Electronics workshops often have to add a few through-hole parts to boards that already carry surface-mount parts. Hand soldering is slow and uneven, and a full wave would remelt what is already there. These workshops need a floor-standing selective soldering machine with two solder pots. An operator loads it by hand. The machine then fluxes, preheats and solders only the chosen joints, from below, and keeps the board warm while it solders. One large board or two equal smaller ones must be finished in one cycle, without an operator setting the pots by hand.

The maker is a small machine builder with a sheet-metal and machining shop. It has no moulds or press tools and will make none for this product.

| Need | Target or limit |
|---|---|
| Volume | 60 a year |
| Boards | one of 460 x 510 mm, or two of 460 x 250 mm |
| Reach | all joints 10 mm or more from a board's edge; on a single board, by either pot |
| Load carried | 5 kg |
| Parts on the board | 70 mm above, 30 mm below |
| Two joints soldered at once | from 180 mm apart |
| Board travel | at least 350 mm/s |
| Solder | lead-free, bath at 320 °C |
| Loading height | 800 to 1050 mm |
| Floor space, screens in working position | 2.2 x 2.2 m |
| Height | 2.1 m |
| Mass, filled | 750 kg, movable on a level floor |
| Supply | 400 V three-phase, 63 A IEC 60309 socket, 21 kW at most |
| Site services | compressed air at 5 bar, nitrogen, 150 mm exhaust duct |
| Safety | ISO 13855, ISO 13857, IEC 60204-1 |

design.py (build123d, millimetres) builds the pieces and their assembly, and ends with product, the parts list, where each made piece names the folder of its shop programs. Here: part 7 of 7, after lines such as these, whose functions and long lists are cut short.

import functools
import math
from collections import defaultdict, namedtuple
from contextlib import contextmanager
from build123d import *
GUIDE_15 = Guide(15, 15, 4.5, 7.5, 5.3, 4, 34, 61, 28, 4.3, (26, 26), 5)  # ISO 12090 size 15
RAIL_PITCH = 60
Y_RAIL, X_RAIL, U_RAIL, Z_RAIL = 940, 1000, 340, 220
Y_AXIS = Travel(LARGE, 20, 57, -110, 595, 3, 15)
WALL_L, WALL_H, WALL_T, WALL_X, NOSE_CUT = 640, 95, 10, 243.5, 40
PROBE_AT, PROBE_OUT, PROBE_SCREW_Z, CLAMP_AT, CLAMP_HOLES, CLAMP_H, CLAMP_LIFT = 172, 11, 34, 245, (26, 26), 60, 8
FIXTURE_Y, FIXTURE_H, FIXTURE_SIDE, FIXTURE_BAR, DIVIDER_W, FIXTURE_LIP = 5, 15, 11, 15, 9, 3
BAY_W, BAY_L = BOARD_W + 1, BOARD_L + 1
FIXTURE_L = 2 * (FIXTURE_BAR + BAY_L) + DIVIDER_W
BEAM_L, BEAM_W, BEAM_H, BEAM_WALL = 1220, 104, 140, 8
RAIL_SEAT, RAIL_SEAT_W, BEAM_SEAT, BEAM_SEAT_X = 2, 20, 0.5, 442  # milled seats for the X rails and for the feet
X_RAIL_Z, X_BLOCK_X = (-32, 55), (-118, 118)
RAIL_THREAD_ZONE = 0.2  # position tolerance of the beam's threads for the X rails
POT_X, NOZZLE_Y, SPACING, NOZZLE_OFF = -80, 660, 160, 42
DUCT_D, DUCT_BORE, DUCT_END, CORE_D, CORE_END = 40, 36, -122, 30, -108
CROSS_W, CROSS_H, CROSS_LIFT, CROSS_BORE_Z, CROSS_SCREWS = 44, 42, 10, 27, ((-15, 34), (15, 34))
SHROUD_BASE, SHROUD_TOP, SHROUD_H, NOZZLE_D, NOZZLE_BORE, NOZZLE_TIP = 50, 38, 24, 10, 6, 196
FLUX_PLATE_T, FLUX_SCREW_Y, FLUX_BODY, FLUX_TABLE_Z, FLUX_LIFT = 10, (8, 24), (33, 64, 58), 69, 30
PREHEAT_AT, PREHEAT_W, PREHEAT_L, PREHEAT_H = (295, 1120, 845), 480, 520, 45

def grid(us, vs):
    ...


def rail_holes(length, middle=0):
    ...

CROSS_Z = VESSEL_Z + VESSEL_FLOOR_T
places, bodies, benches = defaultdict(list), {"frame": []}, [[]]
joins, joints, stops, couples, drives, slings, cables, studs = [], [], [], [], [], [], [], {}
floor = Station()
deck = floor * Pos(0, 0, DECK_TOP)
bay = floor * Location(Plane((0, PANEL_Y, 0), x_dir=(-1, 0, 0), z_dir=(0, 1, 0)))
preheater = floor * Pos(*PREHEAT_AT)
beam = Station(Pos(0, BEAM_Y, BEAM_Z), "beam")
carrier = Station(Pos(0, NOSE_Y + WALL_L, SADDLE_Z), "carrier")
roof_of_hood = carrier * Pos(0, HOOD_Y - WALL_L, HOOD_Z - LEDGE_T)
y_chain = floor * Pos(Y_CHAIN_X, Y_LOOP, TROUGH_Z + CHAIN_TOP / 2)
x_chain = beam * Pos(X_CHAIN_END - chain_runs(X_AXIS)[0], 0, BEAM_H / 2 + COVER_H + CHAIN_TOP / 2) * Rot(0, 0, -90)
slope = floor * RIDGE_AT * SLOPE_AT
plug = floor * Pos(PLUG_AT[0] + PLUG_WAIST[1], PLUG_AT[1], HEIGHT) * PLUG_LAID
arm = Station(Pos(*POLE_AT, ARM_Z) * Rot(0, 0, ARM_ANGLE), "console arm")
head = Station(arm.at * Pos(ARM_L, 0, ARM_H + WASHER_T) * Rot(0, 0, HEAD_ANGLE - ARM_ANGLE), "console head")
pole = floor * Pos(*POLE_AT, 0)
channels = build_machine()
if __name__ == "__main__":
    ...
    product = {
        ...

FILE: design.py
        "tools": [{"on": "Fixture divider-1", "at": carrier.point(0, FIXTURE_Y + FIXTURE_L / 2 - WALL_L, FIXTURE_LIP), "payload_kg": 5},
                  *[{"on": f"Nozzle-{k}", "at": pot.point(0, NOZZLE_OFF, NOZZLE_TIP), "payload_kg": 11.5} for k, (_, pot, _) in enumerate(channels, 1)]],  # the solder
        "carries": [{"on": ["Fixture divider-1"], "newtons": 50}, {"on": ["Vessel floor-1", "Vessel floor-2"], "newtons": 230}],
        "slings": slings,
        # Rails
        #   400 V 3P+N+E, 32 A at 21 kW: plug, main switch, main breaker, filter, contactors 1 and 2 in series, five 16 A breakers
        #   breaker 1: five servo drives (230 V, 5.5 A, 16 A peak); 2: two pump inverters (230 V, 2.5 A); 3: pot and nitrogen
        #   heaters (230 V, 8 A a phase); behind contactors 3 and 4 in series, 4 and 5: lower and upper lamps (7.2 kW in star,
        #   two lamps and 10.4 A a phase)
        #   230 V from the 6 A control breaker, ahead of the contactors: power supply, monitors
        #   24 V 10 A from the power supply: PC, controllers, safety relays, output board (3 A fuse), sensors
        # Loads
        #   Y, X, U, Z1, Z2 motors: servo drives 1 to 5, each by a 4 x 1.5 mm2 power cable and an encoder cable; the Z brakes, on motor and screw,
        #   by two more cores in the power cable, from their drives' brake outputs, whose 24 V comes through safety relay 2
        #   pump stators: inverters 1 and 2; band heaters, with the stators' trace heaters, and nitrogen heaters: heater relays
        #   1 to 4; lamps: lamp relays 1 and 2; each has its own cut-out, and its thermocouple in the same sleeve
        #   bath probes: temperature controller, which holds the solder by them and frees a pump only over molten solder
        #   flux jets, cleaner valves, fans, work light, status bar, signal lamp, reset lights: output board; air valves: motion controller
        #   limit and home sensors, reed switches, wave probe, the four upper buttons: inputs of the motion controller; cameras: PC
        # Stops
        #   light curtain, door and pane switches: safety relay 2, reset by the lowest right button. At once it has all five drives
        #   brake to a stand (12 m/s2), sets the Z brakes, stops the pumps, drops contactors 3 and 4 and dumps the air; 0.1 s later it
        #   takes off the drives' torque. The solder stays molten.
        #   both stops: safety relay 1, reset by the lowest left button. It trips relay 2, and 0.1 s later drops contactors 1 and 2.
        #   Each relay watches its contactors' mirror contacts, and reports to the motion controller.
        # Gas and flux
        #   air, 4 bar: inlet, regulator, dump valve, a 5/2 valve for each fluxer and one for both clamps
        #   air, 0.8 bar, behind the dump valve: flux regulator, relief valve, three tanks; flux or cleaner: tank, cleaner valve, jet
        #   nitrogen: inlet, regulator, a flowmeter for each pot, heater, collar, porous ring, shroud
        "cables": cables,

        # The X rails' threads are placed from the lower rail's seat and its shoulder, and cut in one clamping with them.
        "tolerances": {"X beam": {"general": "ISO 2768-mK",
                                  "datums": [[RAIL_PITCH / 2, RAIL_SEAT - BEAM_W / 2, X_RAIL_Z[0]],
                                             [RAIL_PITCH / 2, (RAIL_SEAT - BEAM_W) / 2, X_RAIL_Z[0] - GUIDE_15.w / 2]],
                                  "features": [{"at": [x, (RAIL_SEAT + BEAM_WALL - BEAM_W) / 2, z], "position": RAIL_THREAD_ZONE}
                                               for x, z in grid(rail_holes(X_RAIL), X_RAIL_Z)]}},
        "order": benches[0],
        "show": [{"move": {"Y": Y_AXIS.low, "left clamp": CLAMP_LIFT, "right clamp": CLAMP_LIFT}, "seconds": 0.5},
                 {"move": {"left clamp": 0, "right clamp": 0}, "seconds": 0.2},
                 {"move": {"Y": 180, "U": SPACING - BAY_L - DIVIDER_W, "flux 1": FLUX_LIFT, "flux 2": FLUX_LIFT}, "seconds": 0.9},
                 {"move": {"X": -130}, "seconds": 0.6},
                 {"move": {"X": PREHEAT_AT[0], "Y": Y_AXIS.high, "flux 1": 0, "flux 2": 0}, "seconds": 0.9},
                 {"move": {"Y": 180, "X": -290}, "seconds": 1.1},
                 {"move": {"Z1": 52, "Z2": 52}, "seconds": 0.5},
                 {"move": {"X": 130}, "seconds": 0.9},
                 {"move": {"Z1": 0, "Z2": 0}, "seconds": 0.4},
                 {"move": {"Y": 0, "X": 0, "U": 0}, "seconds": 0.6}],
        "spec": {"grams": 620000,
                 "volts": 400, "watts": 21000,
                 "hot": {f"{name}-{k + 1}": heat  # sheaths and heat sinks; the solder stays under 350
                         for name, heat in (("Band heater", 380), ("Nitrogen heater", 350), ("Pump stator", 170), ("Preheater glass", 300), ("Heater relay", 60), ("Lamp relay", 60))
                         for k in range(len(places[name]))},
                 "flows": [{"of": "solder", "bar": 0.2, "in": pot.point(0, -DUCT_D / 2, CROSS_Z + CROSS_LIFT / 2), "out": pot.point(0, NOZZLE_OFF, NOZZLE_TIP - 2), "bore": 2.5}
                           for _, pot, _ in channels],
                 "mates": [["Vesa plate-1", "VESA 100"], ["Vesa plate-2", "VESA 100"]]},
    }
